Hello,

We make cleaning machines and sell them by catalogue and through dealers to schools, hospitals, supermarkets and contract cleaners. Night staff are hard to find, so our customers want a robot that scrubs and dries hard floors by itself. Please design us an autonomous floor scrubber-dryer. We plan to build 1,000 a year.

It should scrub a path at least 450 mm wide, cover 1,500 m² an hour, and leave the floor dry, in bends too. We want at least 20 kg of scrubbing force, also where the floor is 10 mm out of true either way. Build it for 40 kg of water, with 25 litres of clean water usable between fills and room for as much dirty. Suction is 0.12 bar, through passages nowhere under 25 mm. It runs on 24 V, for 2.5 hours on a charge at a quiet setting of 480 W.

It must pass 800 mm doorways, climb 1 in 12 ramps fully loaded, and stand in storage bays 1,050 mm long and 1,200 mm high. Keep it under 165 kg dry. Staff will push it when it is flat, and lean on it: whatever they hold must take 500 N downward. Cleaners must be able to change the brushes without tools.

It has to use our present charging dock, whose two flat contacts sit on the centre line, 336 and 386 mm above the floor. The robot's own contacts must be dead away from the dock. It works near people, so it must meet IEC 63327, and a push of 50 N on its front must stop it.

Build cost should stay under €6,500, with tooling paid back in four years. We have a general metal shop with welding, machining and painting, and an assembly line. Mouldings, castings, rubber, springs, circuit boards and wiring come from outside firms.

Kind regards,
Product management

---

## What the numbers ask for

Loaded, the robot weighs 147 + 40 = 187 kg. Three cases size it: the ramp, a person leaning on the push bar, and a squeegee that catches while the wheels pull at their peak. Everything low down lives in detergent.

## Scrubbing, driving and carrying water

| Choice | Taken | Rejected, and why |
|---|---|---|
| Scrubbing | two 254 mm discs side by side, turning opposite ways | One 450 mm disc is 196 mm longer fore and aft, and its twist is not cancelled. A 450 mm roller needs a bearing and drive in the wet at its end. |
| Driving | two hub motors behind, one castor in front | A driven, steered front wheel loses grip as the water moves back: of 30 kg, the front loses 23 kg of clean water and gains 9 kg of dirty. |
| Water | two equal upright tanks, one behind the other | Side by side, the load wanders across the robot. A bag in one tank saves room, but wears and is hard to clean. |
| Brush lift | parallel links 150 mm long | Upright slides can jam, since the brushes drag at the floor, well below them. |

The clean tank is in front and the recovery tank behind it. The battery lies low near the axle.

## Pressing on an uneven floor

The deck weighs about 19 kg, of which motors and brushes are 13. Two springs of about 1 N/mm, squeezed 31 mm at work, add 63 N, so the brushes press with about 250 N. The deck floats 13 mm each way. At 10 mm low the force is 250 − 20 = 230 N. The actuator has 10 mm of stroke left for bristle wear.

The deck has no roll axis; the bristles must take up a cross-fall.

## Catching the water

The squeegee's rear blade is 684 mm wide against 510 mm of brush. On a turn on the spot the farthest bristles reach 361 mm from the middle of the axle, and the straight squeegee's ends 371 mm.

It trails on two small castors, which set how far the blades press. It swings 10° each way on two 6002 bearings; at 11° a guide roller would meet a tyre. It rocks 2° for cross-falls. Its lift pin runs in a 20 mm slot, so the lowered squeegee floats.

## Force needed, force given

| Drive | Needs | Has |
|---|---|---|
| Wheels on the ramp | 187 × 9.81 / 12 = 153 N, plus about 40 N rolling | 2 × 10 N m / 0.07 m = 286 N; 714 N peak |
| Parking brakes | 153 N | 2 × 12 / 0.07 = 343 N |
| Each brush | 125 N × 0.3 friction × 103 mm = 3.9 N m | 4.5 N m; 12 peak |
| Deck lift | 19 kg, 190 N | 750 N |
| Squeegee lift | about 7 kg: 69 N × 235 / 123 = 130 N | 750 N |

If one wheel carries half the robot, its axle sees 917 N × 39 mm = 36 N m, about 95 N/mm² at the flats before the cable bore is taken off; that, shocks and a leaning person must still be added. The front castor is rated for 120 kg, 64% of the loaded robot.

## Materials and processes at 1,000 a year

| Family | Material | Process, and what it asks |
|---|---|---|
| Chassis, deck, frames, squeegee arm, lugs | steel S235, mostly 3 to 6 mm | laser and brake, no press tools; tabs in slots locate the lugs, and paired lugs have their pivot holes finished after welding |
| Squeegee beam, carrier, straps | stainless 304 | laser, some of it rolled to an arc, welded |
| Rods, posts, pins | stainless 303 | turned |
| Brush hubs, axle blocks, swing housing | aluminium 6061 | turned or milled; the blocks and housing are anodised |
| Electronics cabinet | aluminium 5052, 3 mm | laser and brake |
| Tanks | HDPE, 5 mm | rotational moulding |
| Covers | ABS, 3 mm | injection moulding; draft and open backs |
| Blades | natural rubber, 3 mm | die-cut flat, bent by their clamps |

The cost aim decides the tanks: one mould makes both, and only the holes differ. It also decides the covers. Thermoforming has cheaper tools, but 34 ball-stud bosses per robot would have to be glued on; over four years that is 136,000. Injection moulding forms them.

## Suction against thin walls

At 0.12 bar a wide tank wall of 456 × 455 mm carries about 2,500 N. An upright groove 32 mm deep stiffens each wide wall. The tank deck holds both tanks down through foam pads, which take up moulding shrinkage. A rib 60 mm high stiffens the shelf: 400 N at mid-span gives 41 N m, or 23 N/mm² in the rib alone.

## Stopping near people

The stop button, the low safety lidar and two bumper switches each have two channels into a safety controller, which drops the contactor and the drivers' torque. The bumper moves 8 mm and its switches open after 2. That is too short to stop from 1.1 m/s, so the lidar must stop the robot first; the stopping distance has yet to be worked out.

## Bought parts, cables and hoses

Hub motors, gearmotors, actuators, blower, pump, battery, sensors and computer are bought. Cables run rearward in a tray under the tank shelf and rise into the cabinet; deck and squeegee leads have slack. The squeegee hose hangs in an S-bend. Equal tubes feed both brushes through 1.2 mm orifices.

## Building it and getting back in

The chassis comes first, then bumper, brush deck, squeegee carrier and wheels. Rear frame, tank shelf, front wall and clean tank follow, then side walls, cabinet, recovery tank, tank deck, console and lid. Battery, squeegee actuator, covers, brushes and squeegee go on last, from outside.

Fascia, side covers and skirts pull off ball studs. With a skirt off, a thumb presses the brush off its magnets through a hole in the deck. With the squeegee hose, the rear panel and four screws out, the battery slides out rearward, but the squeegee actuator has to come out first; two pull clips free it.

## Check against the brief

| Target | Verdict |
|---|---|
| Path 450 mm | met: 510 mm |
| 1,500 m²/h | 0.51 m × 1.1 m/s = 2,020 m²/h before turns and overlaps; the net rate is to be tested |
| Dry floor, bends too | to be tested |
| 20 kg of force, floor ±10 mm | met by calculation: 230 N, 23 kg, at the low end |
| 40 kg of water | met for one load: the shelf's rib sees 23 N/mm² at 400 N, and S235 yields at 235 |
| 25 litres, clean and dirty | met: about 30 above the clean tank's empty switch, and 28 below the recovery tank's full switch |
| 0.12 bar, 25 mm passages | narrowest bore is 26 mm, met; missed by the squeegee's channel toward its ends, its 5 mm notches and the 3 mm slots of the debris basket and float cage, which must widen unless the buyer exempts them; pressure and tank walls to be tested |
| 2.5 h at 480 W | 1,280 Wh / 480 W = 2.7 h when new, but 2.5 h takes 94% of the charge: not shown with ageing and reserve, which may ask for a larger battery |
| 800 mm doorway | met: 701 mm with the squeegee fully swung |
| Ramp 1 in 12 | force met; with the squeegee straight, the raised rear blade clears by 33 mm where 22 is needed, but fully swung and rocked, one end can touch the floor, so the squeegee must lift higher or be centred; this and grip to be tested |
| Bay 1,050 × 1,200 mm | met: about 950 mm with the squeegee raised and fully swung, 1,083 mm high |
| 165 kg dry | met: 147 kg |
| 500 N on the bar | bar and posts met by calculation: 54 N/mm² in the bar at mid-span; pressed at one corner, 53 N m goes into one frame post, about 110 N/mm², under half the steel's yield. The single M8 screw at each end isn't worked out yet. It stays down if the centre of mass is over 75 mm ahead of the axle; to be weighed |
| Pushed by hand when flat | a lever on each axle holds its parking brake off; reach under the chassis to be tested |
| Brushes without tools | met |
| Dock | heights met, and a diode keeps the contacts dead; they stand 17 mm behind the bumper's nose, so reach is to be tested |
| 50 N stops it | about 25 N from the springs, straight ahead; the switches' own force and the corners are to be tested. A push on the fascia isn't sensed; it needs switches too, unless the buyer means the bumper alone |
| IEC 63327 | to be tested |
| €6,500 | not costed, nor is the tooling's payback in four years; both need suppliers' prices; the shared tank mould, laser-cut frame and bought drives serve it |

Weak spots still open:

- With every drive at its rating, 1,000 W for the drives alone, a charge lasts under 1.3 hours.
- At the pump's full 1.5 l/min the water lasts 20 minutes.
- The discs stand 2 mm apart, so the bristles must splay over the gap or the discs be staggered, and a strip of 91 mm along a wall stays unscrubbed.
- On floors with more friction than about 0.35 the brush motors run above their rating; such floors need stronger ones.
- Refilling without draining puts over 60 kg aboard, so the console must ask for the drain first, and a lock on filling, not in the model yet, must enforce it.
- A caught squeegee at peak pull loads its lower bearing with about 2.9 kN, over its static rating of 2.85 kN; it needs a larger bearing or a breakaway.

design.py (build123d, millimetres) builds the pieces and their assembly, and ends with product, the parts list, where each made piece names the folder of its shop programs. Its other words: bodies: what moves as one, the first standing still; joins: how the copies of a body hold; joints: a tree, each at 0 in the pose drawn; stops: copies that meet at the end of a range; loops: pins that close a linkage; followers: pushed along until they touch; rolls: how it runs on the floor; springs: their two ends; cables: drawn only; order: each copy with the way it comes from, and how far; show: about six seconds of the product at work; along: threaded on before the wire is fixed; slings: cloth or cord fast to two bodies; carries: the load of its use; yearly: how many are made in a year; spec: the ratings, loads, sizes and flows of such a product; drives: what moves each axis; tools: tool points with their payload. Part 1 of 5:

FILE: design.py
"""Autonomous scrubber-dryer: twin disc brushes, trailing squeegee, two hub motors and a front castor.

x runs across (+x is its left, with the drain hose), y rearward from the bumper's nose, z up.
Covers and frame share the product's origin; pieces that repeat stand on their own.
"""

import math
from functools import cache

from build123d import *


X, Y, Z = Vector(1, 0, 0), Vector(0, 1, 0), Vector(0, 0, 1)
ADD, CUT, KEEP = Mode.ADD, Mode.SUBTRACT, Mode.INTERSECT
SIDES = (1, -1)
CLEAR = {3: 3.4, 4: 4.5, 5: 5.5, 6: 6.6, 8: 9}  # ISO 273 clearance holes; a hole at a screw's own size is tapped
CLINCH = {4: 5.4, 5: 6.4}  # holes for self-clinching nuts, which carry the threads in 3 mm sheet

# ---------------------------------------------------------------- sizes: skin
WALL, SEAM, DRAFT = 3, 1, 3
HALF_WIDTH, WIDEST_Z, TUMBLE = 335, 280, 0.11  # the sides lean in by TUMBLE above the crease
SILL_Z, HEEL_Z, BELT_Z, CONSOLE_Z, WAIST_Z, TOP_Z = 182, 145, 830, 858, 862, 1054
FRONT_Y, REAR_SEAM_X, REAR_GAP = 22, 246, 8
SEAM_STRIP, SEAM_STRIP_Z = (560, 24, 3), 545  # closes the gap on each side of the rear panel
STANDOFF = 18  # from the skin to the side frames


def on_side(y, z):
    return Vector(HALF_WIDTH - TUMBLE * (z - WIDEST_Z), y, z)


BROW, WAIST, HIP, JOWL = (158, 87, WAIST_Z), (58, FRONT_Y, 415), (119, FRONT_Y, 315), (72, FRONT_Y, 200)
CHEEK, CHEEK_FOOT, SIDE_FOOT = (310, 134, 286), (268, 134, 183), (301, 171, SILL_Z)
CREASE_FRONT, CREASE_REAR, SIDE_TOP = on_side(159, 285), on_side(491, 270), on_side(147, WAIST_Z)
SEAM_TOP, SEAM_FOOT, SEAM_WIDTH = (543, 850), (483, SILL_Z), 16  # y, z of the side panel's rear edge
RUMP, RUMP_TOP, RUMP_FOOT, HEEL = (329, 727, 259), (269, 714, BELT_Z), (298, 712, 186), (291, 499, HEEL_Z)
BACK_TOP, BACK_CREASE, BACK_FOOT = (716, BELT_Z), (733, 259), (715, 186)  # y, z
NOSE, RIDGE, LID_CORNER, LID_SHOULDER = (155, 27, 944), (90, 436, TOP_Z), (240, 124, 932), (215, 530, TOP_Z)
LID_EDGE_FRONT, LID_EDGE_REAR = (153, 892), (534, 954)  # y, z of the lid's lower edge
LID_SEAM_TOP = (544, TOP_Z)
SLOT_HALF, SLOT_Z = 146, 912  # scanner slot under the nose
FASCIA_EDGE = [(168, WAIST_Z), (215, 827), (250, 632), (274, 622), (308, 468), (283, 444), (308, 286), (266, SILL_Z)]  # x, z
TRIM_EDGE = [(254, WAIST_Z), (238, 838)]  # x, z: the side panel leaves the dark corner trim open
LONG_LIGHT = [(142, 783), (149, 781), (129, 692), (132, 686), (81, 456), (68, 450), (120, 680)]  # x, z
SHORT_LIGHT = [(76, 392), (84, 399), (127, 338), (124, 332), (112, 332)]
GATE_ROOM = 0.6  # a light guide ends short of its window, where the gate leaves its vestige
POCKET = [(108, 283), (254, 275), (226, 220), (100, 218)]
POCKET_FLOOR_Y, POCKET_CAMERA, POCKET_BEZEL = 118, (160, 249), 6
FLAP, FLAP_CHAMFER = [(87, 288), (-87, 288), (-68, 203), (68, 203)], 1.2
POD_TOP, POD_KNEE, POD_FOOT = (88, 77, WAIST_Z), (53, 36, 778), (59, 71, 751)
CONTACT_Z, CONTACT_SIZE, CONTACT_PITCH = (386, 336), (82, 24), 50
SONAR_FACE, SONAR_BODY = (50, 28), (42, 20)
FRONT_SONAR, SIDE_SONAR, REAR_SONAR = (157, 27, 336), (238, 323), (192, 390)
DRAIN_Y, DRAIN_WIDTH, DRAIN_Z, DRAIN_DEPTH = 635, 56, (225, 766), 50
PORT, HOSE_X = (188, 272), -195
SCREEN_SIZE, SCREEN_DEPTH, SCREEN_X, SCREEN_Z, SCREEN_BEZEL = (240, 160), 18, 35, 938, (8, 0.8)
BUTTON, STOP_BUTTON = (-174, 952), (-178, 668)  # x, z on the niche's back; x, y on its floor
NICHE_Z = 868
DOME_Y, DOME_CABLE, BUTTON_HOLE = 492, 14, 22.5
BAR_Z, BAR_HALF, BAR_Y, BAR_D = 843, 215, 797, 28
BUMPER_PLAN = [(184, 0), (346, 142), (346, 260)]
BUMPER_Z, BUMPER_END, SKIRT_START = (44, 101, 131), 184, 198
SKIRT_OUTLINE = [(SKIRT_START, 36), (392, 21), (606, 21), (664, 142), (SKIRT_START, 142)]  # y, z

# ---------------------------------------------------------------- sizes: chassis and frame
SHEET, PLATE, LUG = 3, 5, 6
TAB, TAB_PLAY = 20, 0.3  # lugs and brackets stand in slots for welding
CHASSIS_Z, CHASSIS_PLAN = SILL_Z + PLATE, [(70, 62), (262, 150), (290, 178), (290, 700)]  # its top face
BRIDGE, PLATFORM_Z, PLATFORM_Y, BRIDGE_Y, BRIDGE_END, BRIDGE_HALF = 5, 120, 62, 206, 256, 285
GUSSET_X, BRIDGE_HOLES, LINK_TAB_Z = 82, [(125, 158), (150, 152), (215, 156)], 150
REAR_LEG_X, REAR_LEG_Y, REAR_LEG_FOOT = 191, (654, 668, 694), 85
FRONT_FRAME_Y, REAR_FRAME_Y, SIDE_FRAME_Y, SIDE_FRAME_TOP = 148, 688, (165, 686), 888
SHELF_Z, SHELF_HALF, SHELF_Y, SHELF_RIB = 395, 208, (190, 682), (390, 60)
FOOT_HALF, PORTAL_HALF, CROSS_BAR_Z = 242, 160, (368, 430)  # the battery slides out rearward under the cross bar
PANEL_FIXINGS = [(205, 322), (205, 590), (205, 810), (430, 322), (485, 590), (505, 810)]  # y, z
QUARTER_FIXINGS = [(545, 330), (565, 570), (580, 805), (635, 800)]
BAND_FIXINGS = [(330, 876), (490, 876), (625, 843)]
FASCIA_FIXINGS = [(205, 770), (250, 540), (280, 345)]  # x, z
CONSOLE_FIXINGS = [(-80, 1026), (80, 1026), (-150, 982)]
FRAME_JOINT_Z = (345, 570, 790)
BAR_POST, BAR_POST_Z = (200, 236, 20), 440  # from x to x, and its depth; it takes the moment of the push bar down the rear frame
SKIRT_HANGER_X, SKIRT_HANGERS, SKIRT_FIXING_Z = 315, ((236, -BRIDGE), (532, 0)), (48, 88)  # y and drop of each hanger: the front one hangs under the bridge
SOCKET_HOLE, STUD_GAP, STUD_THREAD = 11, 3.5, 8.5  # fascia, side covers and skirts pull off: ball studs in rubber sockets

# ---------------------------------------------------------------- sizes: wheels
WHEEL_D, WHEEL_WIDTH, AXLE_Y, TRACK = 140, 60, 581, 490
AXLE_D, AXLE_FLATS, AXLE_BLOCK, AXLE_BLOCK_X, AXLE_BOLTS, AXLE_CAP = 16, 12, (56, 64, 38), 178, (32, 40), 8
BRACKET_HALF, BRACKET_WIDTH, BRAKE_LEVER, BRAKE_OFF = 50, 64, 100, 40
CASTOR_D, CASTOR_Y, CASTOR_TRAIL, CASTOR_BOLTS = 100, 135, 32, (72, 52)
TIP_D, TIP_AT, TIP_TRAIL, TIP_GAP = 75, (262, 176), 26, 12  # the corner castors run clear of the floor

# ---------------------------------------------------------------- sizes: brush deck
BRUSH_D, BRUSH_X, BRUSH_Y, BRUSH_LIFT = 254, 128, 385, 23
DECK_Z, DECK, GUARD_D, GUARD_FOOT = 80, 5, 274, 42
BRUSH_MOTOR_D, BRUSH_MOTOR_HEIGHT, MOTOR_PILOT, MOTOR_BOLTS, MOTOR_SHAFT, KEY = 107, 206, 50, 80, 19, 6
HUB_Z, HUB_HEX, HUB_D, HUB_BOSS, HUB_STEPS, MAGNET_CIRCLE = 48, 50, 90, 40, (16, 24, 29), 72
HUB_LEAD, HUB_LEAD_ANGLE = 5, 30  # the hexagon tapers, so that a brush finds it blind and tilts off it
THUMB_HOLE, THUMB_X = (50, 30), 96  # a thumb presses the brush off its magnets through the deck
LINK, LINK_RISE, LINK_Y, LINK_Z, LINK_X = 150, 3, 226, (101, 155), 50
PIVOT_D, PIVOT_THREAD, BUSH_D, BUSH_OFFSET = 8, 11, 10, 2.5  # ISO 7379 shoulder screws in flanged polymer bushes
PIVOT_SHOULDER, PIVOT_PLAY = 10, 1  # the play at each end of a bush takes up what welding leaves
POST_PITCH, SPRING_D, SPRING_WIRE, SPRING_FITTED, SPRING_FREE, FLOAT = 98, 22, 1.8, 82, 100, 26
CLEVIS_GAP, ACTUATOR_TOP, DECK_PIN_Z, STROKE, DECK_UP = 30, 376, 188, 50, 4
NOZZLE_Y = BRUSH_Y - 67

# ---------------------------------------------------------------- sizes: squeegee, as it stands on the floor
SQUEEGEE_RAISED, LIFT_HINGE, LIFT_PIN, LIFT_SLOT = 3.5, (545, 138), (668, 160), 20
BLADE_PRESS = 4  # the blades reach so far under the trailer wheels, and lie over on the floor
WORK_FLOAT = 9  # at work the lift pin stands so far down its slot: the trailer wheels can rise 30 and sink 25
SWING_Y, SWING = 630, 10  # one degree more, and the guide rollers would meet the tyres
ARM, ARM_HALF, ARM_Z = 4, 35, 118
CARRIER, TAIL, STOP_Y = 6, 20, 552  # the carrier's tail swings in the stop's notch
REAR_ARC, FRONT_ARC = (223, 607), (-97, 892)  # centre y and radius of the faces that carry the blades, which meet at the ends
BLADE, STRAP, BEAM, BEAM_WALL, BLADE_HEIGHT, BEAM_FOOT, STRAP_FOOT, BLADE_HOLE = 3, 3, 8, 4, 55, 22, 20, 5
WALL_HALF, STRAP_HALF, REAR_BLADE_HALF, FRONT_BLADE_HALF = 275, 300, 342, 333
STRAP_SCREW_X, STRAP_SCREW_Z, COUNTERSINK, NOTCHES = (-260, -130, 0, 130, 260), 40, 9, 8  # flush screws hold the straps
BEAM_TOP = BLADE_HEIGHT + BEAM
STUB_Y, STUB_HEIGHT, STUB_WALL, HOSE_D, HOSE_BORE, SPIGOT = 812.5, 42, 2, 38, 32, 33.7
KNOB_AT, KNOB_STUD, ROLLER_AT, ROLLER_D, POST_LENGTH = (75, 808), 15, (288, 741), 94, 58
TRAILER_AT, TRAILER_Z, TRAILER_D, TRAILER_TRAIL, TRAILER_SHEET = (213, 863), 108, 40, 20, 4
LEAD_ROLLER_Y, LEAD_ROLLER_D, LEAD_GAP = 678, 32, 8  # it runs clear of the floor, and lifts the squeegee only over a sill
HOUSING_D, HOUSING_Z, BEARING = 56, 78, (15, 32, 9)  # 6002
ROLL, ROLL_Z, ROLL_FLATS, ROLL_GAP = 2, 96, 52, 1  # the housing rocks on two pivots until its rim meets the lift arm
HOUSING_SEAT = BEARING[1] - 0.02  # N7

# ---------------------------------------------------------------- sizes: bumper, lid, tanks and electrics
GUIDE_X, GUIDE_Y, GUIDE_Z, GUIDE_BLOCK, BUMPER_TRAVEL = 145, 88, 92, (44, 50, 40), 8
GUIDE_BORE, GUIDE_BOLTS = (11.9, 10.1), 28  # wide, so that one corner of the bumper can give alone
BUMPER_SHEET, CARRIER_Y, CARRIER_Z, BUMPER_SPRING = 4, 50, 105, (19, 1.4, 50)  # outside, wire, free length
CARRIER_PLAN = [(82, 17.5), (106, 11.5), (179.5, 11.5, 30), (315.5, 130.5), (293, 154)]  # its edge lies against the inside of the bumper
SWITCH_Y, SWITCH_LENGTH, SWITCH_BOLTS, PLUNGER_TRAVEL = 156, 44, (176, 190), 9
LID_AXIS, LID_OPEN, HINGE_X, NECK_R, NECK_WIDTH, NECK_EDGE, STAY_ANGLE, STAY_FOOT = (566, 1038), 75, 120, 46, 16, 4, 215, (558, 875)
TANK, TANK_WALL, TANK_GROOVE, TANK_Y, TANK_NECK, NECK_X = (456, 198, 455), 5, 64, (259, 461), (150, 30), 120
TANK_MOUTH, MOUTH_NOTCH, CAP_LUG = 120, (132, 30), (130, 24, 4)  # a quarter turn locks a cap's two lugs under the neck's lip
TANK_PAD, PAD_GAP, NECK_HOLE, PROBE_HOLE, OUTLET_HOLE = (416, 176, 12, 80), 8, 160, 44, 48  # foam and wide holes take up the tanks' shrinkage
TANK_TOP, HEAD_WALL_Y = SHELF_Z + TANK[2], 580
TANK_DECK_Z = TANK_TOP + PAD_GAP
TANK_PORT_Z, INLET_X, AIR_X, DRAIN_AT, FEED_AT, CLEAN_DRAIN_AT = 800, -104, 130, (170, 415), (160, 259), (186, 236)
EMPTY_PROBE, FULL_PROBE, PROBE_FLANGE = 425, 115, 34  # the floats stand 55 over the clean tank's floor, and 35 under the recovery tank's ports
HOSE_BEND, RISER_Y = 45, (618, 642)
BATTERY, BATTERY_Y, BATTERY_BOLTS = (310, 170, 175), 547, [(x, y) for x in (-110, 110) for y in (-12, 68)]
BLOWER_AT, SILENCER_AT, EXHAUST_Z, PUMP_AT, VALVE_AT = (130, 626), (177, 588), 168, (-115, 259), (0, 259)
PANEL_Y, PANEL_X, CABINET_TOP, CABINET_BACK = 566, (-169, 68), 760, 681  # the cabinet's inside
CABINET_WAYS, DOOR, DOOR_BOLTS = [(630, 724), (660, 724), (628, 590)], (-187, 82, 422, 768), [(x, z) for x in (-178, 73) for z in (455, 735)]
TRAY_X, TRAY_Y, TRAY_Z, TRAY_HANGERS, SHELF_WAY = (-155, -27), (195, 580), 366, ((195, 220), (395, 420), (545, 570)), (-150, -30, 612, 664)
DRIVER_AT, BOARD_AT, CONTACTOR_AT, FUSE_AT, DRIVE_FUSE_AT = [(-84, 470), (-84, 578)], (-84, 695), (36, 612), (36, 710), (36, 516)  # x, z
CHARGE_GUARD_AT, FASCIA_PLUG_AT = (52, 245), (-52, 245)  # x, z
SAFETY, SAFETY_AT, SAFETY_BOLTS, SOCKET_GUARD_AT = (86, 66, 40), (633, 436), 64, (640, 330)  # its size; y, z
BOARD, BOARD_HOLES, BOARD_STANDOFF = (160, 100, 1.6), [(x, y) for x in (-75, 0, 75) for y in (-45, 45)], 10
PLUGS = {**{name: (x, -41) for name, x in (("power", -64), ("drive", -51), ("squeegee", -34), ("deck", -15), ("pump", 12), ("valve", 26), ("lights", 44))},
         **{name: (x, 41) for name, x in (("blower", -34), ("level", -18), ("CAN", 20), ("sonar", 55))}}
CABLE_WAY, GROMMET_FLANGE = 18, 2
CHASSIS_WAYS, SCANNER_WAY, DECK_WAY = [(182, 458), (-182, 458), (128, 198), (-128, 198), (0, 136)], (60, 122), (0, 985)
BRIDGE_WAYS = [(119, 180), (-119, 180)]
LEDGE_Y, LEDGE_EDGE, DECK_SCREW_X, DECK_SCREW_Y = (245, 555), 233, 239.5, (260, 410, 540)
COMPUTER_Z, LOW_SCANNER_Y, TOP_SCANNER_Y, SCANNER_SHELF_Z = 535, 102, 122, 864


# ---------------------------------------------------------------- features
def frame(at, axis, x=None):
    """A plane at a point, with its normal along axis."""
    axis = Vector(axis).normalized()
    x = Vector(x) if x is not None else X if abs(axis.X) < 0.7 else Y
    return Plane(Vector(at), x_dir=(x - axis * x.dot(axis)).normalized(), z_dir=axis)


def seat(at, axis=Z, x=None):
    return frame(at, axis, x).location


def level(z):
    return Plane.XY.offset(z)


def across(y):
    """Sketch in x, z at y; it extrudes forward."""
    return Plane.XZ.offset(-y)


def along(x):
    """Sketch in y, z at x; it extrudes to the left."""
    return Plane.YZ.offset(x)


def flip(p, side=-1):
    p = Vector(p)
    return Vector(side * p.X, p.Y, p.Z)


def symmetric(half):
    return [*half, *[(-a, *rest) for a, *rest in reversed(half)]]


def grid(xs, ys):
    return [(a, b) for a in xs for b in ys]


def circle_of(count, diameter, start=0):
    return [(diameter / 2 * math.cos(a), diameter / 2 * math.sin(a)) for a in (math.radians(start + 360 * k / count) for k in range(count))]


def outline(points, radius=0):
    """A polygon with round corners; a third number is that corner's own radius."""
    flat = [tuple(p)[:2] for p in points]
    turn = sum(a[0] * b[1] - b[0] * a[1] for a, b in zip(flat, flat[1:] + flat[:1]))
    with BuildSketch(mode=Mode.PRIVATE) as sketch:
        Polygon(*(flat if turn > 0 else flat[::-1]), align=None)
        for p in points:
            if r := (p[2] if len(p) > 2 else radius):
                fillet(sketch.vertices().sort_by_distance((p[0], p[1], 0))[0], r)
    return sketch.sketch


def rectangle(u0, u1, v0, v1, radius=0):
    return outline([(u0, v0), (u1, v0), (u1, v1), (u0, v1)], radius)


def oval(length, width, at=(0, 0), turn=0):
    with BuildSketch(mode=Mode.PRIVATE) as sketch:
        with Locations(at):
            SlotOverall(length, width, rotation=turn) if length > width else Circle(width / 2)
    return sketch.sketch


def disc(d, at=(0, 0)):
    return oval(d, d, at)


def pad(plane, sketch, depth, mode=ADD, taper=0):
    """Extrudes a sketch from a plane; with taper it narrows as it goes."""
    return extrude(plane * sketch, abs(depth), dir=plane.z_dir * math.copysign(1, depth), taper=taper, mode=mode)


def block(x0, x1, y0, y1, z0, z1, radius=0, mode=ADD):
    return pad(level(z0), rectangle(x0, x1, y0, y1, radius), z1 - z0, mode)


def rod(at, axis, d, length, mode=ADD):
    return add(Solid.make_cylinder(d / 2, length, frame(at, axis)), mode=mode)


def drill(seats, d, depth, start=0):
    """Holes along the shanks of screws, from start to depth under their heads."""
    add([s * Pos(0, 0, -depth) * Solid.make_cylinder(d / 2, depth - start) for s in seats], mode=CUT)


def holes(plane, points, d, depth):
    drill([plane.location * Pos(u, v, depth) for u, v in points], d, depth)


def slots(plane, points, size, depth):
    """For the tabs of pieces that are welded on."""
    du, dv = ((v + TAB_PLAY) / 2 for v in size)
    for u, v in points:
        pad(plane, rectangle(u - du, u + du, v - dv, v + dv), depth, CUT)


def tab(u, v0, v1, width=TAB):
    return rectangle(u - width / 2, u + width / 2, v0, v1)


def spin(profile, mode=ADD, place=Location()):
    """Revolves a profile of (diameter, z) about z."""
    half = outline([(p[0] / 2, *p[1:]) for p in profile])
    return add(place * revolve(Plane.XZ * half, Axis.Z, mode=Mode.PRIVATE), mode=mode)


def bent_strip(plane, points, thickness, width, radius=None):
    """Sheet bent along a line of points on its middle; the inside radius is one thickness unless given."""
    with BuildSketch(mode=Mode.PRIVATE) as sketch:
        with BuildLine() as middle:
            FilletPolyline(*points, radius=(radius or thickness) + thickness / 2)
            offset(amount=thickness / 2, side=Side.BOTH, kind=Kind.INTERSECTION)
        make_face()
        for end, before in ((points[0], points[1]), (points[-1], points[-2])):
            way = (Vector(end) - Vector(before)).normalized()
            with Locations(Location(end, math.degrees(math.atan2(way.Y, way.X)))):
                Rectangle(thickness, 1.1 * thickness, align=(Align.MIN, Align.CENTER), mode=CUT)
    return pad(plane, sketch.sketch, width)


def flange(start, end, out, up, height, thickness):
    """Bends a flange square to a sheet at its edge start-end, which lies on the inner face; height is measured from that face."""
    t = thickness
    plane = Plane(Vector(start), x_dir=out, z_dir=Vector(out).cross(Vector(up)))
    with BuildSketch(mode=Mode.PRIVATE) as sketch:
        with Locations((0, t)):
            Circle(2 * t)
            Circle(t, mode=CUT)
            Rectangle(2 * t, 2 * t, align=(Align.MIN, Align.MAX), mode=KEEP)
        add(rectangle(t, 2 * t, t, height))
    pad(plane, sketch.sketch, (Vector(end) - Vector(start)).dot(plane.z_dir))


def hose(points, radius, outside, bore):
    with BuildLine(mode=Mode.PRIVATE) as path:
        FilletPolyline(*[tuple(p) for p in points], radius=radius)
    with BuildSketch(frame(points[0], Vector(points[1]) - Vector(points[0])), mode=Mode.PRIVATE) as section:
        Circle(outside / 2)
        if bore:
            Circle(bore / 2, mode=CUT)
    sweep(section.sketch, Wire(path.edges()))


def mirrored(piece):
    with BuildPart() as part:
        mirror(piece, Plane.YZ)
    return part.part


# ---------------------------------------------------------------- the skin's facets
def facet(a, b, c, out):
    a = Vector(a)
    normal = (Vector(b) - a).cross(Vector(c) - a)
    return frame(a, normal if normal.dot(Vector(out)) > 0 else -normal)


def slope(a, b, out):
    """A facet that runs straight across, through two points y, z."""
    return facet((0, *a), (0, *b), (1, *a), out)


def pair(*planes):
    return [frame(flip(p.origin, side), flip(p.z_dir, side)) for p in planes for side in SIDES]


def reverse(*planes):
    return [frame(p.origin, -p.z_dir) for p in planes]


def meet(plane, point, way):
    """Where the line from a point meets a plane."""
    point, way = Vector(point), Vector(way)
    return point + way * ((plane.origin - point).dot(plane.z_dir) / way.dot(plane.z_dir))


def faceted(planes, inset=0):
    """All that lies behind the planes, each moved in by inset."""
    with BuildPart(mode=Mode.PRIVATE) as body:
        with Locations((0, 400, 550)):
            Box(1800, 2200, 2200)
        for plane in planes:
            split(bisect_by=plane.offset(-inset), keep=Keep.BOTTOM)
    return body.part


def drafted(points, pull, reach=12, draft=DRAFT):
    """A prism through points on the skin that narrows along pull: it trims a cover, or against the pull opens a window."""
    base = frame(points[0], pull)
    ring = [base.to_local_coords(Vector(p)) for p in points]
    if sum(a.X * b.Y - b.X * a.Y for a, b in zip(ring, ring[1:] + ring[:1])) < 0:
        ring.reverse()
    walls = []
    for a, b in zip(ring, ring[1:] + ring[:1]):
        out = (b - a).cross(Z).normalized()
        normal = (b - a).cross(Z - out * math.tan(math.radians(draft)))
        walls.append((normal, normal.dot(a)))

    def section(w):
        corners = []
        for (m, p), (n, q) in zip(walls[-1:] + walls, walls):
            p, q, det = p - m.Z * w, q - n.Z * w, m.X * n.Y - m.Y * n.X
            corners.append(base.from_local_coords(((p * n.Y - q * m.Y) / det, (q * m.X - p * n.X) / det, w)))
        return Wire.make_polygon(corners)

    return Solid.make_loft([section(min(p.Z for p in ring) - reach), section(max(p.Z for p in ring) + reach)], ruled=True)


def window(plane, sketch, depth=WALL + 2, above=0):
    """An opening that narrows inward from a plane on the skin."""
    return pad(plane.offset(above), sketch, -depth - above, CUT, taper=DRAFT / 2)


def bosses(seats, form, sheet):
    """Posts for 4.2 tapping screws and ball studs, from so far under each seat to the cover's wall."""
    for s in seats:
        foot = s * Pos(0, 0, -sheet) * Rot(180, 0, 0)
        add((foot * Solid.make_cone(3.9, 4.6, 70)) & form(WALL / 2))
        add((foot * Solid.make_cone(1.7, 1.2, 55)) & form(WALL - 0.7), mode=CUT)


def ribs(lines, pull, form, height=9):
    """Stiffening ribs behind a cover."""
    for a, b in lines:
        a, b = Vector(a), Vector(b)
        plane = frame((a + b) / 2, (b - a).cross(Vector(pull).cross(b - a)), b - a)
        add(pad(plane.offset(-WALL / 2), rectangle(-(b - a).length / 2, (b - a).length / 2, -1, 1), -height - WALL / 2, Mode.PRIVATE, taper=1) & form(WALL / 2))


def seam_y(z, behind=0):
    return SEAM_FOOT[0] + (SEAM_TOP[0] - SEAM_FOOT[0]) * (z - SEAM_FOOT[1]) / (SEAM_TOP[1] - SEAM_FOOT[1]) + behind


FRONT = frame((0, FRONT_Y, 0), -Y)
FRONT_UPPER = slope(BROW[1:], WAIST[1:], -Y)
CHIN = slope(JOWL[1:], (34, SILL_Z), -Y)
FLANK = facet(BROW, WAIST, CHEEK, -Y)
JAW = facet(WAIST, HIP, CHEEK, -Y)
FLANK_LOW = facet(JOWL, CHEEK, CHEEK_FOOT, -Y)
CHAMFER = facet(CHEEK, CREASE_FRONT, SIDE_TOP, X)
CHAMFER_LOW = facet(CHEEK, CREASE_FRONT, CHEEK_FOOT, X)
SIDE = facet(CREASE_FRONT, CREASE_REAR, SIDE_TOP, X)
SIDE_LOW = facet(CREASE_FRONT, CREASE_REAR, SIDE_FOOT, X)
SIDE_PULL = SIDE.z_dir
QUARTER_CREASE = on_side(seam_y(270, SEAM_WIDTH), 270)
QUARTER = facet(QUARTER_CREASE, on_side(seam_y(BELT_Z, SEAM_WIDTH), BELT_Z), RUMP, X)
QUARTER_LOW = facet(QUARTER_CREASE, RUMP, HEEL, X)
QUARTER_BACK = facet(RUMP, RUMP_TOP, (REAR_SEAM_X, *BACK_CREASE), Y)
QUARTER_BACK_LOW = facet(RUMP, (REAR_SEAM_X, *BACK_CREASE), RUMP_FOOT, Y)
QUARTER_HEEL = slope(RUMP_FOOT[1:], (665, HEEL_Z), Y)
BACK, BACK_LOW = slope(BACK_TOP, BACK_CREASE, Y), slope(BACK_CREASE, BACK_FOOT, Y)
BACK_DISH = slope((703, 800), (731.5, 320), Y)
BACK_LEDGE = slope((716.2, 823), (703, 800), Y)
POCKET_LIP = facet((108, 21, 283), (254, 88, 275), (100, 24, 218), -Y)
NOSE_UNDER = slope(NOSE[1:], (71, LID_EDGE_FRONT[1]), -Y)
LID_JAW, LID_CHEEK, BAND_JAW = (158, 71, LID_EDGE_FRONT[1]), on_side(*LID_EDGE_FRONT), (158, 91, WAIST_Z)
NOSE_CORNER = [facet(NOSE, LID_JAW, LID_CHEEK, -Y), facet(NOSE, LID_CHEEK, on_side(149, 926), -Y)]
LID_PULL = Vector(0, -math.sin(math.radians(55)), math.cos(math.radians(55)))
LID_EDGE, LID_SEAM = slope(LID_EDGE_FRONT, LID_EDGE_REAR, Z), slope(LID_EDGE_REAR, LID_SEAM_TOP, Y)
POD_FRONT, POD_UNDER = slope(POD_TOP[1:], POD_KNEE[1:], -Y), slope(POD_KNEE[1:], POD_FOOT[1:], -Y)
SCREEN = slope((718, CONSOLE_Z), (645, 965), Y)
CONSOLE_BROW = slope((613, 1012), (608, TOP_Z), Y)
NICHE_FLOOR = slope((630, NICHE_Z + 2), (710, NICHE_Z - 2), Z)
LAMP_CUT = slope((641, 1044), (669, 987), Y)
PANEL_CORNER, CONSOLE_SEAM = slope((532, WAIST_Z), SEAM_TOP, Z), slope((547, CONSOLE_Z), (559, TOP_Z), Y)
SIDE_FRAME = SIDE.offset(-STANDOFF)


def on_front(x, z, inset=0):
    """The point of the fascia's skin at x, z."""
    y = lambda plane: meet(plane.offset(-inset), (abs(x), 0, z), Y).Y
    return Vector(x, max(*map(y, (FRONT, FRONT_UPPER, CHIN, FLANK_LOW, CHAMFER, CHAMFER_LOW)), min(y(FLANK), y(JAW))), z)


def on_side_frame(y, z, side=1, inset=0):
    return flip(meet(SIDE_FRAME.offset(-inset), (0, y, z), X), side)


def on_plane(plane, x, z):
    return frame(meet(plane, (x, 0, z), Y), plane.z_dir)


CAMERA_SEATS = [on_plane(POD_FRONT, 0, 828), on_plane(POD_UNDER, 0, 766)]
SCREEN_SEAT = on_plane(SCREEN, SCREEN_X, SCREEN_Z)
BUTTON_SEAT = on_plane(CONSOLE_BROW, *BUTTON)
STOP_SEAT = frame(meet(NICHE_FLOOR, (*STOP_BUTTON, 0), Z), NICHE_FLOOR.z_dir)
SONAR_SEATS = [*[frame(flip(FRONT_SONAR, s), -Y) for s in SIDES], *[frame(flip(on_side(*SIDE_SONAR), s), flip(SIDE_PULL, s)) for s in SIDES],
               *[frame(meet(BACK, (s * REAR_SONAR[0], 0, REAR_SONAR[1]), Y), BACK.z_dir, Z) for s in SIDES]]


# ---------------------------------------------------------------- where the screws sit: z points out of the head
def side_screws(points, sides=(1,)):
    """On the side frames' inner faces, pointing outward at the covers."""
    return [seat(on_side_frame(y, z, s, SHEET), -flip(SIDE_PULL, s)) for s in sides for y, z in points]


def from_above(points, z):
    return [Pos(x, y, z) for x, y in points]


def from_below(points, z):
    return [seat((x, y, z), -Z) for x, y in points]


def from_behind(points, y):
    return [seat((x, y, z), Y) for x, z in points]


def from_ahead(points, y):
    return [seat((x, y, z), -Y) for x, z in points]


def far_side(screws, grip):
    """Seats for nuts and sockets, grip under the screws' heads and facing away from them."""
    return [s * Pos(0, 0, -grip) * Rot(180, 0, 0) for s in screws]


def about(centre, du, dv):
    """Holes on a rectangle of du by dv."""
    return grid(sorted({centre[0] - du / 2, centre[0] + du / 2}), sorted({centre[1] - dv / 2, centre[1] + dv / 2}))


def both(points):
    return [(s * u, v) for s in SIDES for u, v in points]


def round_about(centre, count, diameter, start=0):
    return [(centre[0] + u, centre[1] + v) for u, v in circle_of(count, diameter, start)]


def pivot(x, y, z, side):
    """On the tapped face, toward the shoulder screw's head."""
    return seat((side * x, y, z), side * X)


def on_wall(x, points, out):
    """On a wall that runs along the robot, at points y, z."""
    return [seat((x, y, z), out) for y, z in points]


def on_arc(arc, x, out=0):
    """A seat on a blade face of the squeegee, out from it toward the rear."""
    angle = math.asin(x / arc[1])
    way = Vector(math.sin(angle), math.cos(angle), 0)
    return seat(Vector(0, arc[0], STRAP_SCREW_Z) + way * (arc[1] + out), way * math.copysign(1, out))


FASCIA_STUDS = from_behind(both(FASCIA_FIXINGS), FRONT_FRAME_Y + SHEET)
COVER_STUDS, BAND_SCREWS = side_screws([*PANEL_FIXINGS, *QUARTER_FIXINGS], SIDES), side_screws(BAND_FIXINGS, SIDES)
CONSOLE_SCREWS = from_ahead(CONSOLE_FIXINGS, HEAD_WALL_Y)
REAR_SCREWS, REAR_PEGS = from_behind(both([(160, 813)]), REAR_FRAME_Y + 2 * SHEET), both([(228, 206)])
BUMPER_SCREWS = from_below(both([(45, 32), (118, 31), (218, 67), (293, 133)]), CARRIER_Z)
SKIRT_STUDS = [seat((s * SKIRT_HANGER_X, y, z + drop), -s * X) for s in SIDES for y, drop in SKIRT_HANGERS for z in SKIRT_FIXING_Z]
HANGER_BOLTS = about((260, 0), 0, 18)
FRONT_HANGER_SCREWS, REAR_HANGER_SCREWS = (from_below(both([(u, y + v) for u, v in HANGER_BOLTS]), SILL_Z - SHEET + drop) for y, drop in SKIRT_HANGERS)
SIDE_FEET = from_above(both([(264, y) for y in (290, 385, 480)]), CHASSIS_Z + SHEET)
FRONT_FEET = from_above(both([(60, 172), (200, 172)]), CHASSIS_Z + SHEET)
REAR_FEET = from_above(both([(175, 665), (228, 665)]), CHASSIS_Z + SHEET)
SHELF_FEET = from_above(both([(226, y) for y in (260, 420, 575)]), CHASSIS_Z + SHEET)
SHELF_JOINTS = from_behind(both([(110, 415)]), REAR_FRAME_Y + SHEET)
BATTERY_SCREWS = from_below([(x, BATTERY_Y + y) for x, y in BATTERY_BOLTS], SILL_Z)
FRONT_JOINTS, REAR_JOINTS = ([seat(on_side_frame(y, z, s), flip(SIDE_PULL, s)) for s in SIDES for z in zs] for y, zs in ((176, FRAME_JOINT_Z), (672, (792, 818))))
DECK_JOINTS = from_above(both([(DECK_SCREW_X, y) for y in DECK_SCREW_Y]), TANK_DECK_Z + SHEET)
AXLE_SCREWS = from_below(both(about((AXLE_BLOCK_X, AXLE_Y), *AXLE_BOLTS)), WHEEL_D / 2 - AXLE_D / 2 - AXLE_CAP)
AXLE_SEAT_Z = WHEEL_D / 2 - AXLE_D / 2 + 0.2 + AXLE_BLOCK[2]
CASTOR_SCREWS = from_below(about((0, CASTOR_Y), *CASTOR_BOLTS), PLATFORM_Z - 4)
MOTOR_SCREWS = from_below(both(round_about((BRUSH_X, BRUSH_Y), 4, MOTOR_BOLTS, 45)), DECK_Z)
GUARD_SCREWS = from_below(both([(70, BRUSH_Y - 125), (70, BRUSH_Y + 125), (BRUSH_X + 125, BRUSH_Y)]), DECK_Z - SHEET)
POSTS = about((0, BRUSH_Y), 0, POST_PITCH)
POST_TOP = DECK_Z + DECK + SPRING_FITTED + SHEET
LINK_END = Vector(0, LINK * math.cos(math.radians(LINK_RISE)), LINK * math.sin(math.radians(LINK_RISE)))
FRAME_PIVOTS = [pivot(LINK_X, LINK_Y, z, s) for s in SIDES for z in LINK_Z]
DECK_PIVOTS = [Pos(LINK_END) * p for p in FRAME_PIVOTS]
RAISED = Pos(0, *LIFT_HINGE) * Rot(SQUEEGEE_RAISED, 0, 0) * Pos(0, *LIFT_HINGE).inverse()
ARM_PIVOTS = [pivot(ARM_HALF, *LIFT_HINGE, s) for s in SIDES]
LIFT_PIN_AT = (RAISED * Pos(0, *LIFT_PIN)).position
ROLL_PIVOTS = [RAISED * seat((0, SWING_Y + s * ROLL_FLATS / 2, ROLL_Z), s * Y) for s in SIDES]
ROLL_LUG_Y = [SWING_Y + s * (ROLL_FLATS / 2 + BUSH_OFFSET + LUG / 2) for s in SIDES]
LINK_LUG_X, ARM_LUG_X, HINGE_LUG_X, NECK_PLATE_X = LINK_X - LUG / 2, ARM_HALF + BUSH_OFFSET + LUG / 2, HINGE_X - BUSH_OFFSET - LUG / 2, HINGE_X + LUG / 2
DECK_LUG_Y, HINGE_TAB_Z, NECK_TAB = LINK_Y + LINK_END.Y, LID_AXIS[1] - 10, (LID_AXIS[0] - 45, 8)
REAR_STRAP_SCREWS = [on_arc(REAR_ARC, x, BLADE + STRAP) for x in STRAP_SCREW_X]
FRONT_STRAP_SCREWS = [on_arc(FRONT_ARC, x, -BLADE - STRAP) for x in STRAP_SCREW_X]
GUIDE_SCREWS = from_below(both(about((GUIDE_X, GUIDE_Y + GUIDE_BLOCK[1] / 2), GUIDE_BOLTS, 0)), PLATFORM_Z - GUIDE_BLOCK[2])
SWITCH_SCREWS = from_below(both([(GUIDE_X, y) for y in SWITCH_BOLTS]), PLATFORM_Z - GUIDE_BLOCK[2])
LID_PIVOTS = [pivot(HINGE_X - BUSH_OFFSET, *LID_AXIS, s) for s in SIDES]
STAY_HEAD = (LID_AXIS[0] + NECK_R * math.cos(math.radians(STAY_ANGLE)), LID_AXIS[1] + NECK_R * math.sin(math.radians(STAY_ANGLE)))
LID_STOP = tuple(Vector(LID_AXIS) + Vector(-NECK_EDGE - 4.25, -26).rotate(Axis.Z, -LID_OPEN))[:2]  # the gooseneck meets this screw's head
LID_STOP_SCREWS = [pivot(HINGE_X - BUSH_OFFSET, *LID_STOP, s) for s in SIDES]
STAY_PIVOTS = [pivot(HINGE_X + LUG, *at, 1) for at in (STAY_FOOT, STAY_HEAD)]
DOME_SCREWS = from_above(about((0, DOME_Y), 42, 42), TOP_Z + 4)
LOW_SCANNER_SCREWS = from_above(about((0, LOW_SCANNER_Y), 36, 36), CHASSIS_Z)
TOP_SCANNER_SCREWS = from_below(about((0, TOP_SCANNER_Y), 36, 0), SCANNER_SHELF_Z)
SCANNER_SHELF_SCREWS = from_ahead(both([(100, 832)]), FRONT_FRAME_Y - 2)
CAMERA_BRACKET_SCREWS = from_ahead(both([(22, 795)]), FRONT_FRAME_Y - 2)
CAMERA_SCREWS = [seat(c.from_local_coords((0, 0, -WALL - 20)) + s * 47 * X, s * X) for c in CAMERA_SEATS for s in SIDES]
POCKET_SCREWS = from_behind(both(about(POCKET_CAMERA, 24, 0)), FRONT_FRAME_Y + SHEET)
COMPUTER_SCREWS = from_ahead(about((0, COMPUTER_Z), 196, 100), FRONT_FRAME_Y - SHEET)
CONTACT_POSTS = grid((-CONTACT_PITCH / 2, CONTACT_PITCH / 2), CONTACT_Z)
PUMP_SCREWS = from_above(about(PUMP_AT, 70, 64), CHASSIS_Z + SHEET)
VALVE_SCREWS = from_above(about(VALVE_AT, 0, 50), CHASSIS_Z + SHEET)
BLOWER_BOLTS = circle_of(3, 84, 30)
BLOWER_SCREWS = from_below([(BLOWER_AT[0] + u, BLOWER_AT[1] + v) for u, v in BLOWER_BOLTS], SHELF_Z - SHEET)
PANEL_FEET = from_below([(-150, 588), (50, 588)], SHELF_Z - SHEET)
DRIVER_SCREWS = from_behind([p for at in DRIVER_AT for p in about(at, 142, 70)], PANEL_Y + 2 * SHEET)
SWITCHGEAR_SCREWS = from_behind([p for at in (CONTACTOR_AT, FUSE_AT, DRIVE_FUSE_AT) for p in about(at, 0, 72)], PANEL_Y + 2 * SHEET)
SAFETY_SCREWS = on_wall(PANEL_X[1] + SHEET, about(SAFETY_AT, SAFETY_BOLTS, 0), X)
DOOR_SCREWS = from_behind(DOOR_BOLTS, REAR_FRAME_Y + 2 * SHEET)
SOCKET_GUARD_SCREWS = on_wall(SHELF_HALF - 2 * SHEET, about(SOCKET_GUARD_AT, 0, 72), -X)
BOARD_SEAT = Plane((BOARD_AT[0], PANEL_Y + BOARD_STANDOFF, BOARD_AT[1]), x_dir=-X, z_dir=Y).location
PORT_SCREWS = from_behind(about(PORT, 0, 60), REAR_FRAME_Y + 2 * SHEET)
UNION_Z = 256
UNION_SCREWS = from_behind(about((HOSE_X, UNION_Z), 0, 64), REAR_FRAME_Y + 2 * SHEET)
BAR_SCREWS = from_ahead(both([(BAR_HALF, BAR_Z)]), REAR_FRAME_Y - PLATE)
CHARGE_GUARD_SCREWS = from_ahead([p for at in (CHARGE_GUARD_AT, FASCIA_PLUG_AT) for p in about(at, 72, 0)], FRONT_FRAME_Y - SHEET)
FRONT_NUTS = [*far_side([*FRONT_JOINTS, *COMPUTER_SCREWS], 2 * SHEET), *far_side([*SCANNER_SHELF_SCREWS, *CAMERA_BRACKET_SCREWS], 2 + SHEET)]
REAR_NUTS, SHELF_NUTS, FOOT_NUTS, PANEL_NUTS, CHARGE_GUARD_NUTS, SOCKET_GUARD_NUTS = (far_side(screws, 2 * SHEET) for screws in (
    [*REAR_JOINTS, *REAR_SCREWS, *PORT_SCREWS, *UNION_SCREWS, *DOOR_SCREWS], SHELF_JOINTS, PANEL_FEET, [*DRIVER_SCREWS, *SWITCHGEAR_SCREWS], CHARGE_GUARD_SCREWS, SOCKET_GUARD_SCREWS))
RAIL_NUTS = far_side(DOME_SCREWS, 4 + WALL + SHEET)


# ---------------------------------------------------------------- covers, cut from the skin
# Each *_form(inset) is a cover's solid, moved in by inset and left open behind: the cover is one less the other.
@cache
def fascia_form(inset):
    corners = [meet(POCKET_LIP, (x, 0, z), Y) for x, z in POCKET]
    middle = sum(corners, Vector()) / len(corners)
    collar = [facet(a, b, a + Y * 10 + (b - a).cross(Y).normalized() * math.copysign(7, (b - a).cross(Y).dot(a - middle)), a - middle).offset(4) for a, b in zip(corners, corners[1:] + corners[:1])]
    with BuildPart(mode=Mode.PRIVATE) as form:
        add(faceted([FRONT, FRONT_UPPER, CHIN, *pair(FLANK_LOW, CHAMFER, CHAMFER_LOW)], inset))
        for flank, jaw in zip(pair(FLANK), pair(JAW)):
            add(faceted(reverse(flank, jaw), -inset), mode=CUT)
        with BuildPart(mode=Mode.PRIVATE) as raised:  # the pocket's collar and the sonar's mound
            add(faceted([POCKET_LIP, FRONT.offset(-0.5), *collar, frame((0, 132, 0), Y).offset(inset)], inset))
            pad(frame(FRONT_SONAR, -Y).offset(-60), oval(SONAR_FACE[0] + 20 - 2 * inset, SONAR_FACE[1] + 20 - 2 * inset), 60 - inset, taper=7)
        add([raised.part, mirrored(raised.part)])
    return form.part


def light_window(points):
    return drafted([on_front(x, z) for x, z in points], Y, reach=6)


def pocket_solid(inset=0, floor=POCKET_FLOOR_Y + WALL):
    with BuildSketch(mode=Mode.PRIVATE) as mouth:
        add(outline(POCKET, 16))
        offset(amount=2 - inset)
    return pad(across(10), mouth.sketch, 10 - floor, Mode.PRIVATE, taper=4)


def flap_solid():
    return pad(across(FRONT_Y - 1), outline(FLAP, 3), -WALL - 3, Mode.PRIVATE, taper=1)


@cache
def make_fascia():
    edge = [on_front(x, z) for x, z in symmetric([(x, z + 30 * (z == WAIST_Z) - 30 * (z == SILL_Z)) for x, z in [(128, WAIST_Z), *FASCIA_EDGE[1:-1], (254, SILL_Z)]])]
    with BuildPart() as fascia:
        add(fascia_form(0))
        add(fascia_form(WALL), mode=CUT)
        add(drafted(edge, -Y, reach=70), mode=KEEP)
        add(faceted([slope((87, WAIST_Z), (187, WAIST_Z + 2), Z), slope((22, SILL_Z + 2), (122, SILL_Z), -Z)]), mode=KEEP)
        ribs([(on_front(s * 30, 450), on_front(s * 45, 720)) for s in SIDES], -Y, fascia_form)
        bosses(FASCIA_STUDS, fascia_form, SHEET + STUD_GAP)
        for opening in (light_window(LONG_LIGHT), light_window(SHORT_LIGHT), pocket_solid()):
            add([opening, mirrored(opening)], mode=CUT)
        add(flap_solid(), mode=CUT)
        add(drafted([on_front(x, z) for x, z in symmetric([(76, 875), (52, 757)])], Y), mode=CUT)  # behind the pod
        for sonar in SONAR_SEATS[:2]:
            window(sonar, oval(SONAR_BODY[0] + 0.6, SONAR_BODY[1] + 0.6))
        for at in [*grid((-CONTACT_PITCH / 2, CONTACT_PITCH / 2), CONTACT_Z), (0, CONTACT_Z[0])]:
            window(across(FRONT_Y), disc(10.6, at))
    return fascia.part


@cache
def pod_form(inset):
    return faceted([POD_FRONT, POD_UNDER, *pair(facet(POD_TOP, POD_KNEE, POD_FOOT, X))], inset)


def pod_windows():
    return [pad(across(30), oval(83, height, (0, camera.origin.Z)), -50, Mode.PRIVATE, taper=1) for camera, height in zip(CAMERA_SEATS, (23, 14))]


@cache
def make_camera_pod():
    with BuildPart() as pod:
        add(pod_form(0))
        add(pod_form(WALL), mode=CUT)
        add(faceted([*reverse(FRONT_UPPER), level(WAIST_Z)]), mode=KEEP)
        rim = pad(across(80), oval(92, 32, (0, CAMERA_SEATS[0].origin.Z)), 50, Mode.PRIVATE, taper=2)  # round the upper camera
        add((rim & pod_form(-0.8)) - pod_form(1))
        add(pod_windows(), mode=CUT)
    return pod.part

def light_guide(points, gated_end):
    with BuildPart() as guide:
        add(light_window(points))
        end = guide.faces().sort_by_distance(sum((on_front(x, z) for x, z in gated_end), Vector()) / 2)[0]
        split(bisect_by=Plane(end).offset(-GATE_ROOM), keep=Keep.BOTTOM)
        add(fascia_form(-0.5), mode=KEEP)
        add(fascia_form(WALL), mode=CUT)
    return guide.part


@cache
def make_long_light_left():
    return light_guide(LONG_LIGHT, LONG_LIGHT[:2])


def make_long_light_right():
    return mirrored(make_long_light_left())


@cache
def make_short_light_left():
    return light_guide(SHORT_LIGHT, SHORT_LIGHT[3:])


def make_short_light_right():
    return mirrored(make_short_light_left())


@cache
def make_pocket_left():
    with BuildPart() as pocket:
        add(pocket_solid(POCKET_BEZEL))
        add(pocket_solid() & faceted(reverse(POCKET_LIP.offset(-WALL))))
        add(pocket_solid(POCKET_BEZEL + WALL, POCKET_FLOOR_Y), mode=CUT)
        split(bisect_by=POCKET_LIP.offset(0.5), keep=Keep.BOTTOM)
        window(across(POCKET_FLOOR_Y), disc(20.4, POCKET_CAMERA))
    return pocket.part


def make_pocket_right():
    return mirrored(make_pocket_left())


def make_front_flap():
    with BuildPart() as flap:
        add(flap_solid())
        pad(across(FRONT_Y + WALL), rectangle(-100, 100, 190, 300), WALL, KEEP)
        chamfer(flap.faces().sort_by(Axis.Y)[0].edges(), FLAP_CHAMFER)
    return flap.part


TRIM = 2
TRIM_PLANE = frame(FLANK.offset(-WALL - TRIM).origin, FLANK.z_dir)
TRIM_CORNERS = [tuple(TRIM_PLANE.to_local_coords(meet(TRIM_PLANE, (x, 0, z), Y)))[:2] for x, z in ((156, 860), (251, 860), (272, 612), (236, 618), (205, 815))]


def make_corner_trim():
    with BuildPart() as trim:
        pad(level(-TRIM / 2), outline(TRIM_CORNERS, TRIM), TRIM)
    return trim.part


@cache
def side_form(inset):
    return faceted([SIDE, SIDE_LOW, CHAMFER, CHAMFER_LOW, FLANK, FLANK_LOW], inset)


def side_front_cut():
    """The room that the fascia and the corner trim take from the side panel."""
    edge = [(TRIM_EDGE[0][0] + 14, WAIST_Z + 20), TRIM_EDGE[1], *[(x + 1.2, z) for x, z in FASCIA_EDGE[3:-1]], (255.2, SILL_Z - 30), (100, SILL_Z - 30), (100, WAIST_Z + 20)]
    return pad(across(200), outline(edge), 200, Mode.PRIVATE)


def square_to_side(z):
    """A level rim, cut square to the leaning side."""
    return frame(on_side(0, z), SIDE_PULL.cross(Y))


def seam_plane(behind):
    """Facing rearward, with draft toward the left."""
    return facet(on_side(seam_y(300, behind), 300), on_side(seam_y(800, behind), 800), on_side(seam_y(300, behind), 300) - SIDE_PULL * 100 + Y * (4 if behind == 0 else -4), Y)


@cache
def make_side_panel_left():
    with BuildPart() as panel:
        add(side_form(0))
        add(side_form(WALL), mode=CUT)
        add(faceted([square_to_side(WAIST_Z), *reverse(level(SILL_Z)), seam_plane(0), PANEL_CORNER, frame((200, 0, 0), -X)]), mode=KEEP)
        add(side_front_cut(), mode=CUT)
        ribs([*[(on_side(175, z), on_side(seam_y(z, -20), z)) for z in (440, 560, 680, 780)]], SIDE_PULL, side_form)
        bosses(side_screws(PANEL_FIXINGS), side_form, SHEET + STUD_GAP)
        window(SONAR_SEATS[2], oval(SONAR_BODY[0] + 0.6, SONAR_BODY[1] + 0.6))
    return panel.part


def make_side_panel_right():
    return mirrored(make_side_panel_left())


DRAIN_SEAT = frame(on_side(DRAIN_Y, DRAIN_Z[1]), SIDE_PULL)  # x rearward, y up the side
DRAIN_LENGTH = DRAIN_Z[1] - DRAIN_Z[0]


def drain_recess(grow):
    half, foot = DRAIN_WIDTH / 2 + 1 + grow, -DRAIN_LENGTH - 2 - grow
    plan = outline([(half, grow, 5 + grow), (-half - 38, grow, 27 + grow), (-half - 38, -60 - grow, 27 + grow), (-half, -60 - grow, 6 - grow), (-half, foot, 5 + grow), (half, foot, 5 + grow)])
    return pad(DRAIN_SEAT.offset(1), plan, -DRAIN_DEPTH - 1 - grow, Mode.PRIVATE, taper=1.5)


@cache
def quarter_form(inset, recess=False):
    form = faceted([QUARTER, QUARTER_LOW, QUARTER_BACK, QUARTER_BACK_LOW], inset)
    return form - drain_recess(inset) if recess else form


DRAIN_HOLE = (0, 40 - DRAIN_LENGTH)


@cache
def quarter_trims():
    """What the rear panel and the wheel take from a quarter panel: these rims face inward."""
    return [faceted([along(REAR_SEAM_X), across(REAR_FRAME_Y)]), faceted(reverse(QUARTER_HEEL)), faceted([level(HEEL_Z)])]


def quarter(recess):
    form = lambda inset: quarter_form(inset, recess)
    with BuildPart() as panel:
        add(form(0))
        add(form(WALL), mode=CUT)
        add(faceted([square_to_side(BELT_Z), *reverse(seam_plane(SEAM_WIDTH))]), mode=KEEP)
        add(quarter_trims(), mode=CUT)
        bosses(side_screws(QUARTER_FIXINGS), form, SHEET + STUD_GAP)
        if recess:
            window(DRAIN_SEAT.offset(-DRAIN_DEPTH), oval(72, 52, DRAIN_HOLE, 90), WALL + 1)
    return panel.part


@cache
def make_quarter_left():
    return quarter(True)


@cache
def make_quarter_right():
    return mirrored(quarter(False))


def make_seam_strip():
    length, width, thickness = SEAM_STRIP
    with BuildPart() as strip:
        block(-length / 2, length / 2, -width / 2, width / 2, 0, thickness, 2)
    return strip.part


@cache
def band_form(inset):
    return faceted([SIDE, QUARTER, QUARTER_BACK, *[facet(LID_JAW, *corners, -Y) for corners in ((LID_CHEEK, SIDE_TOP), (BAND_JAW, SIDE_TOP), (BAND_JAW, (58, 56, 892)))]], inset + 0.5)


BAND_UNDER = [frame((SLOT_HALF, 0, 0), -X), *reverse(square_to_side(BELT_Z + SEAM))]


@cache
def band_lower_cuts():
    """What the side panel and the push bar's room take from the band: these rims face inward."""
    return [faceted([level(WAIST_Z + SEAM), seam_plane(SEAM), PANEL_CORNER.offset(SEAM)]), faceted([frame((0, 600, 0), -Y), frame((REAR_SEAM_X, 0, 0), X)]), *[faceted(reverse(p)) for p in BAND_UNDER]]


@cache
def make_band_left():
    with BuildPart() as band:
        add(band_form(0))
        add(band_form(WALL), mode=CUT)
        add(band_lower_cuts(), mode=CUT)
        add(faceted(reverse(LID_EDGE, level(LID_EDGE_FRONT[1])), -SEAM), mode=CUT)
        add(faceted(reverse(level(CONSOLE_Z), CONSOLE_SEAM), -SEAM), mode=CUT)
        bosses(side_screws(BAND_FIXINGS), band_form, SHEET)
    return band.part


def make_band_right():
    return mirrored(make_band_left())


@cache
def rear_form(inset):
    dish = [BACK_DISH, BACK_LEDGE, *pair(facet((190, 716.2, 823), (158, 703, 800), (100, 731.5, 320), Y))]
    return faceted([BACK, BACK_LOW], inset) - faceted(reverse(*dish), -inset)


@cache
def make_rear_panel():
    half = REAR_SEAM_X - REAR_GAP
    with BuildPart() as panel:
        add(rear_form(0))
        add(rear_form(WALL), mode=CUT)
        pad(across(680), rectangle(-half - 1, half + 1, BACK_FOOT[1] - 0.5, BELT_Z - 2, 3), -60, KEEP, taper=1)
        for screw in REAR_SCREWS:  # wells for the two screws
            add((screw * Pos(0, 0, -SHEET) * Solid.make_cone(7.5, 8.4, 26)) & rear_form(WALL / 2))
            add(screw * Solid.make_cone(5, 5.7, 26), mode=CUT)
        drill(REAR_SCREWS, CLEAR[5], SHEET)
        bosses(from_ahead(REAR_PEGS, REAR_FRAME_Y - 4), rear_form, 0)  # pegs that stand in the rear frame
        ribs([(meet(BACK, (s * 215, 0, 300), Y), meet(BACK, (s * 215, 0, 800), Y)) for s in SIDES], Y, rear_form)
        pad(across(735), oval(52, 40, PORT), 16, CUT, taper=DRAFT / 2)
        pad(across(735), oval(160, 54, (HOSE_X, UNION_Z - 53), 90), 30, CUT, taper=DRAFT / 2)
        for sonar in SONAR_SEATS[4:]:
            window(sonar, oval(SONAR_BODY[0] + 0.6, SONAR_BODY[1] + 0.6))
    return panel.part


def wing_cut(inset):
    """The twisted face between the lid's slope and its shoulder."""
    nose, ridge, corner, shoulder = map(Vector, (NOSE, RIDGE, LID_CORNER, LID_SHOULDER))
    at = lambda u, v: (nose * (1 - v) + ridge * v) * (1 - u) + (corner * (1 - v) + shoulder * v) * u - Z * 1.05 * inset
    return Solid.make_loft([Wire.make_polygon([at(-0.3, v), at(1.9, v), at(1.9, v) + Z * 150, at(-0.3, v) + Z * 150]) for v in (-0.45, 1.45)], ruled=True)


LID_HEEL = frame((0, LID_SEAM_TOP[0] - 2, TOP_Z), LID_PULL.cross(X) - LID_PULL * math.tan(math.radians(DRAFT)))  # the chamfer on the rear edge
LID_FACETS = [level(TOP_Z), slope(NOSE[1:], RIDGE[1:], Z), NOSE_UNDER, *pair(SIDE, *NOSE_CORNER, facet(LID_CORNER, LID_SHOULDER, on_side(540, 1018), Z))]


@cache
def lid_form(inset):
    return faceted(LID_FACETS, inset) - wing_cut(inset) - mirrored(wing_cut(inset))


@cache
def lid_trims():
    slot = faceted([level(SLOT_Z), frame((0, 120, 0), Y), *pair(facet((118, 50, SLOT_Z), (140, 71, 892), (120, 150, SLOT_Z - 2), X))])
    return [faceted([LID_EDGE]), faceted([level(LID_EDGE_FRONT[1])]), faceted(reverse(LID_SEAM)), slot, faceted(reverse(LID_HEEL))]


@cache
def lid_shell():
    with BuildPart() as shell:
        add(lid_form(0))
        add(lid_form(WALL), mode=CUT)
        add(lid_trims(), mode=CUT)
    return shell.part


def make_lid():
    with BuildPart() as lid:
        add(lid_shell())
        drill(DOME_SCREWS, CLEAR[4], 12)
        holes(level(TOP_Z - WALL), [(0, DOME_Y)], DOME_CABLE, WALL)
    return lid.part


HORN = [slope((610, TOP_Z - 1), (671, 1036), Z), slope((671, 1036), (688, 1003), Y), slope((688, 1003), (645, 965), Y), facet((206, 688, 1003), (192, 671, 1036), (150, 613, 1012), -X),
        facet((206, 688, 1003), (222, 645, 965), (150, 613, 1012), -X)]
CONSOLE_SHELL = [slope((559, TOP_Z), (659, TOP_Z - 2), Z), *pair(QUARTER, facet(on_side(559, 1020), (215, 559, TOP_Z), (232, 680, 1028), Z))]


@cache
def console_form(inset):
    niche = [CONSOLE_BROW, NICHE_FLOOR, facet((-112, 613, 1012), (-104, 710, NICHE_Z), (-126, 630, NICHE_Z), -X), facet((-226, 645, 965), (-242, 710, NICHE_Z), (-228, 630, NICHE_Z), X)]
    with BuildPart(mode=Mode.PRIVATE) as air:
        add(faceted(reverse(SCREEN, CONSOLE_BROW), -inset))
        add(faceted(reverse(*niche), -inset))
        horn = faceted(HORN, inset)
        add([horn, mirrored(horn)], mode=CUT)
    return faceted(CONSOLE_SHELL, inset) - air.part


@cache
def lamp_room():
    return faceted([*reverse(LAMP_CUT, level(975)), frame((140, 0, 0), -X)])


def console_trims():
    return [faceted([CONSOLE_SEAM]), faceted([level(CONSOLE_Z)])]


def screen_prism(grow, pull):
    half = [v / 2 + grow for v in SCREEN_SIZE]
    return drafted([SCREEN_SEAT.from_local_coords((u * half[0], v * half[1])) for u, v in ((1, 1), (1, -1), (-1, -1), (-1, 1))], pull, reach=6, draft=1)


@cache
def console_shell():
    with BuildPart() as shell:
        add(console_form(0))
        add(console_form(WALL), mode=CUT)
        add([*console_trims(), lamp_room(), mirrored(lamp_room())], mode=CUT)
        width, height = SCREEN_BEZEL
        add(screen_prism(width, Y) & faceted([SCREEN.offset(height), *reverse(SCREEN.offset(-1))]))
        add(screen_prism(0, -Y) & faceted([SCREEN.offset(height + 0.5), *reverse(SCREEN.offset(-WALL - 1))]), mode=CUT)
        bosses(CONSOLE_SCREWS, console_form, SHEET)
    return shell.part


def make_console():
    with BuildPart() as console:
        add(console_shell())
        drill([BUTTON_SEAT.location, STOP_SEAT.location], BUTTON_HOLE, WALL)  # 22 mm panel switches
    return console.part


@cache
def make_lamp_left():
    with BuildPart() as lamp:
        add(console_form(0))
        add(console_form(WALL), mode=CUT)
        add(lamp_room(), mode=KEEP)
    return lamp.part


def make_lamp_right():
    return mirrored(make_lamp_left())


@cache
def bumper_form(inset):
    low, knee, top = BUMPER_Z
    with BuildSketch(mode=Mode.PRIVATE) as plan:
        add(outline(symmetric(BUMPER_PLAN)))
        fillet(plan.vertices().filter_by(lambda v: v.Y < 200), 40)
        if inset:
            offset(amount=-inset)
    scallop = [slope((1, 72), (21, top), -Y), *pair(facet((62, 1, 72), (104, 1, knee), (84, 21, top), -Y))]
    with BuildPart(mode=Mode.PRIVATE) as form:
        pad(level(low - 40), plan.sketch, knee - low + 40 - 0.35 * inset, taper=1)
        extrude(form.faces().sort_by(Axis.Z)[-1], top - knee - 0.65 * inset, taper=36)
        add(faceted(reverse(*scallop), -inset), mode=CUT)
    return form.part


def bumper_opening():
    plan = outline(symmetric([(166, 48), (300, 165), (300, 270)]), 12)
    return pad(level(BUMPER_Z[2] + 1), plan, -WALL - 2, Mode.PRIVATE, taper=DRAFT)


BUMPER_FOOT = slope((0, 45), (BUMPER_END, 37), Z)
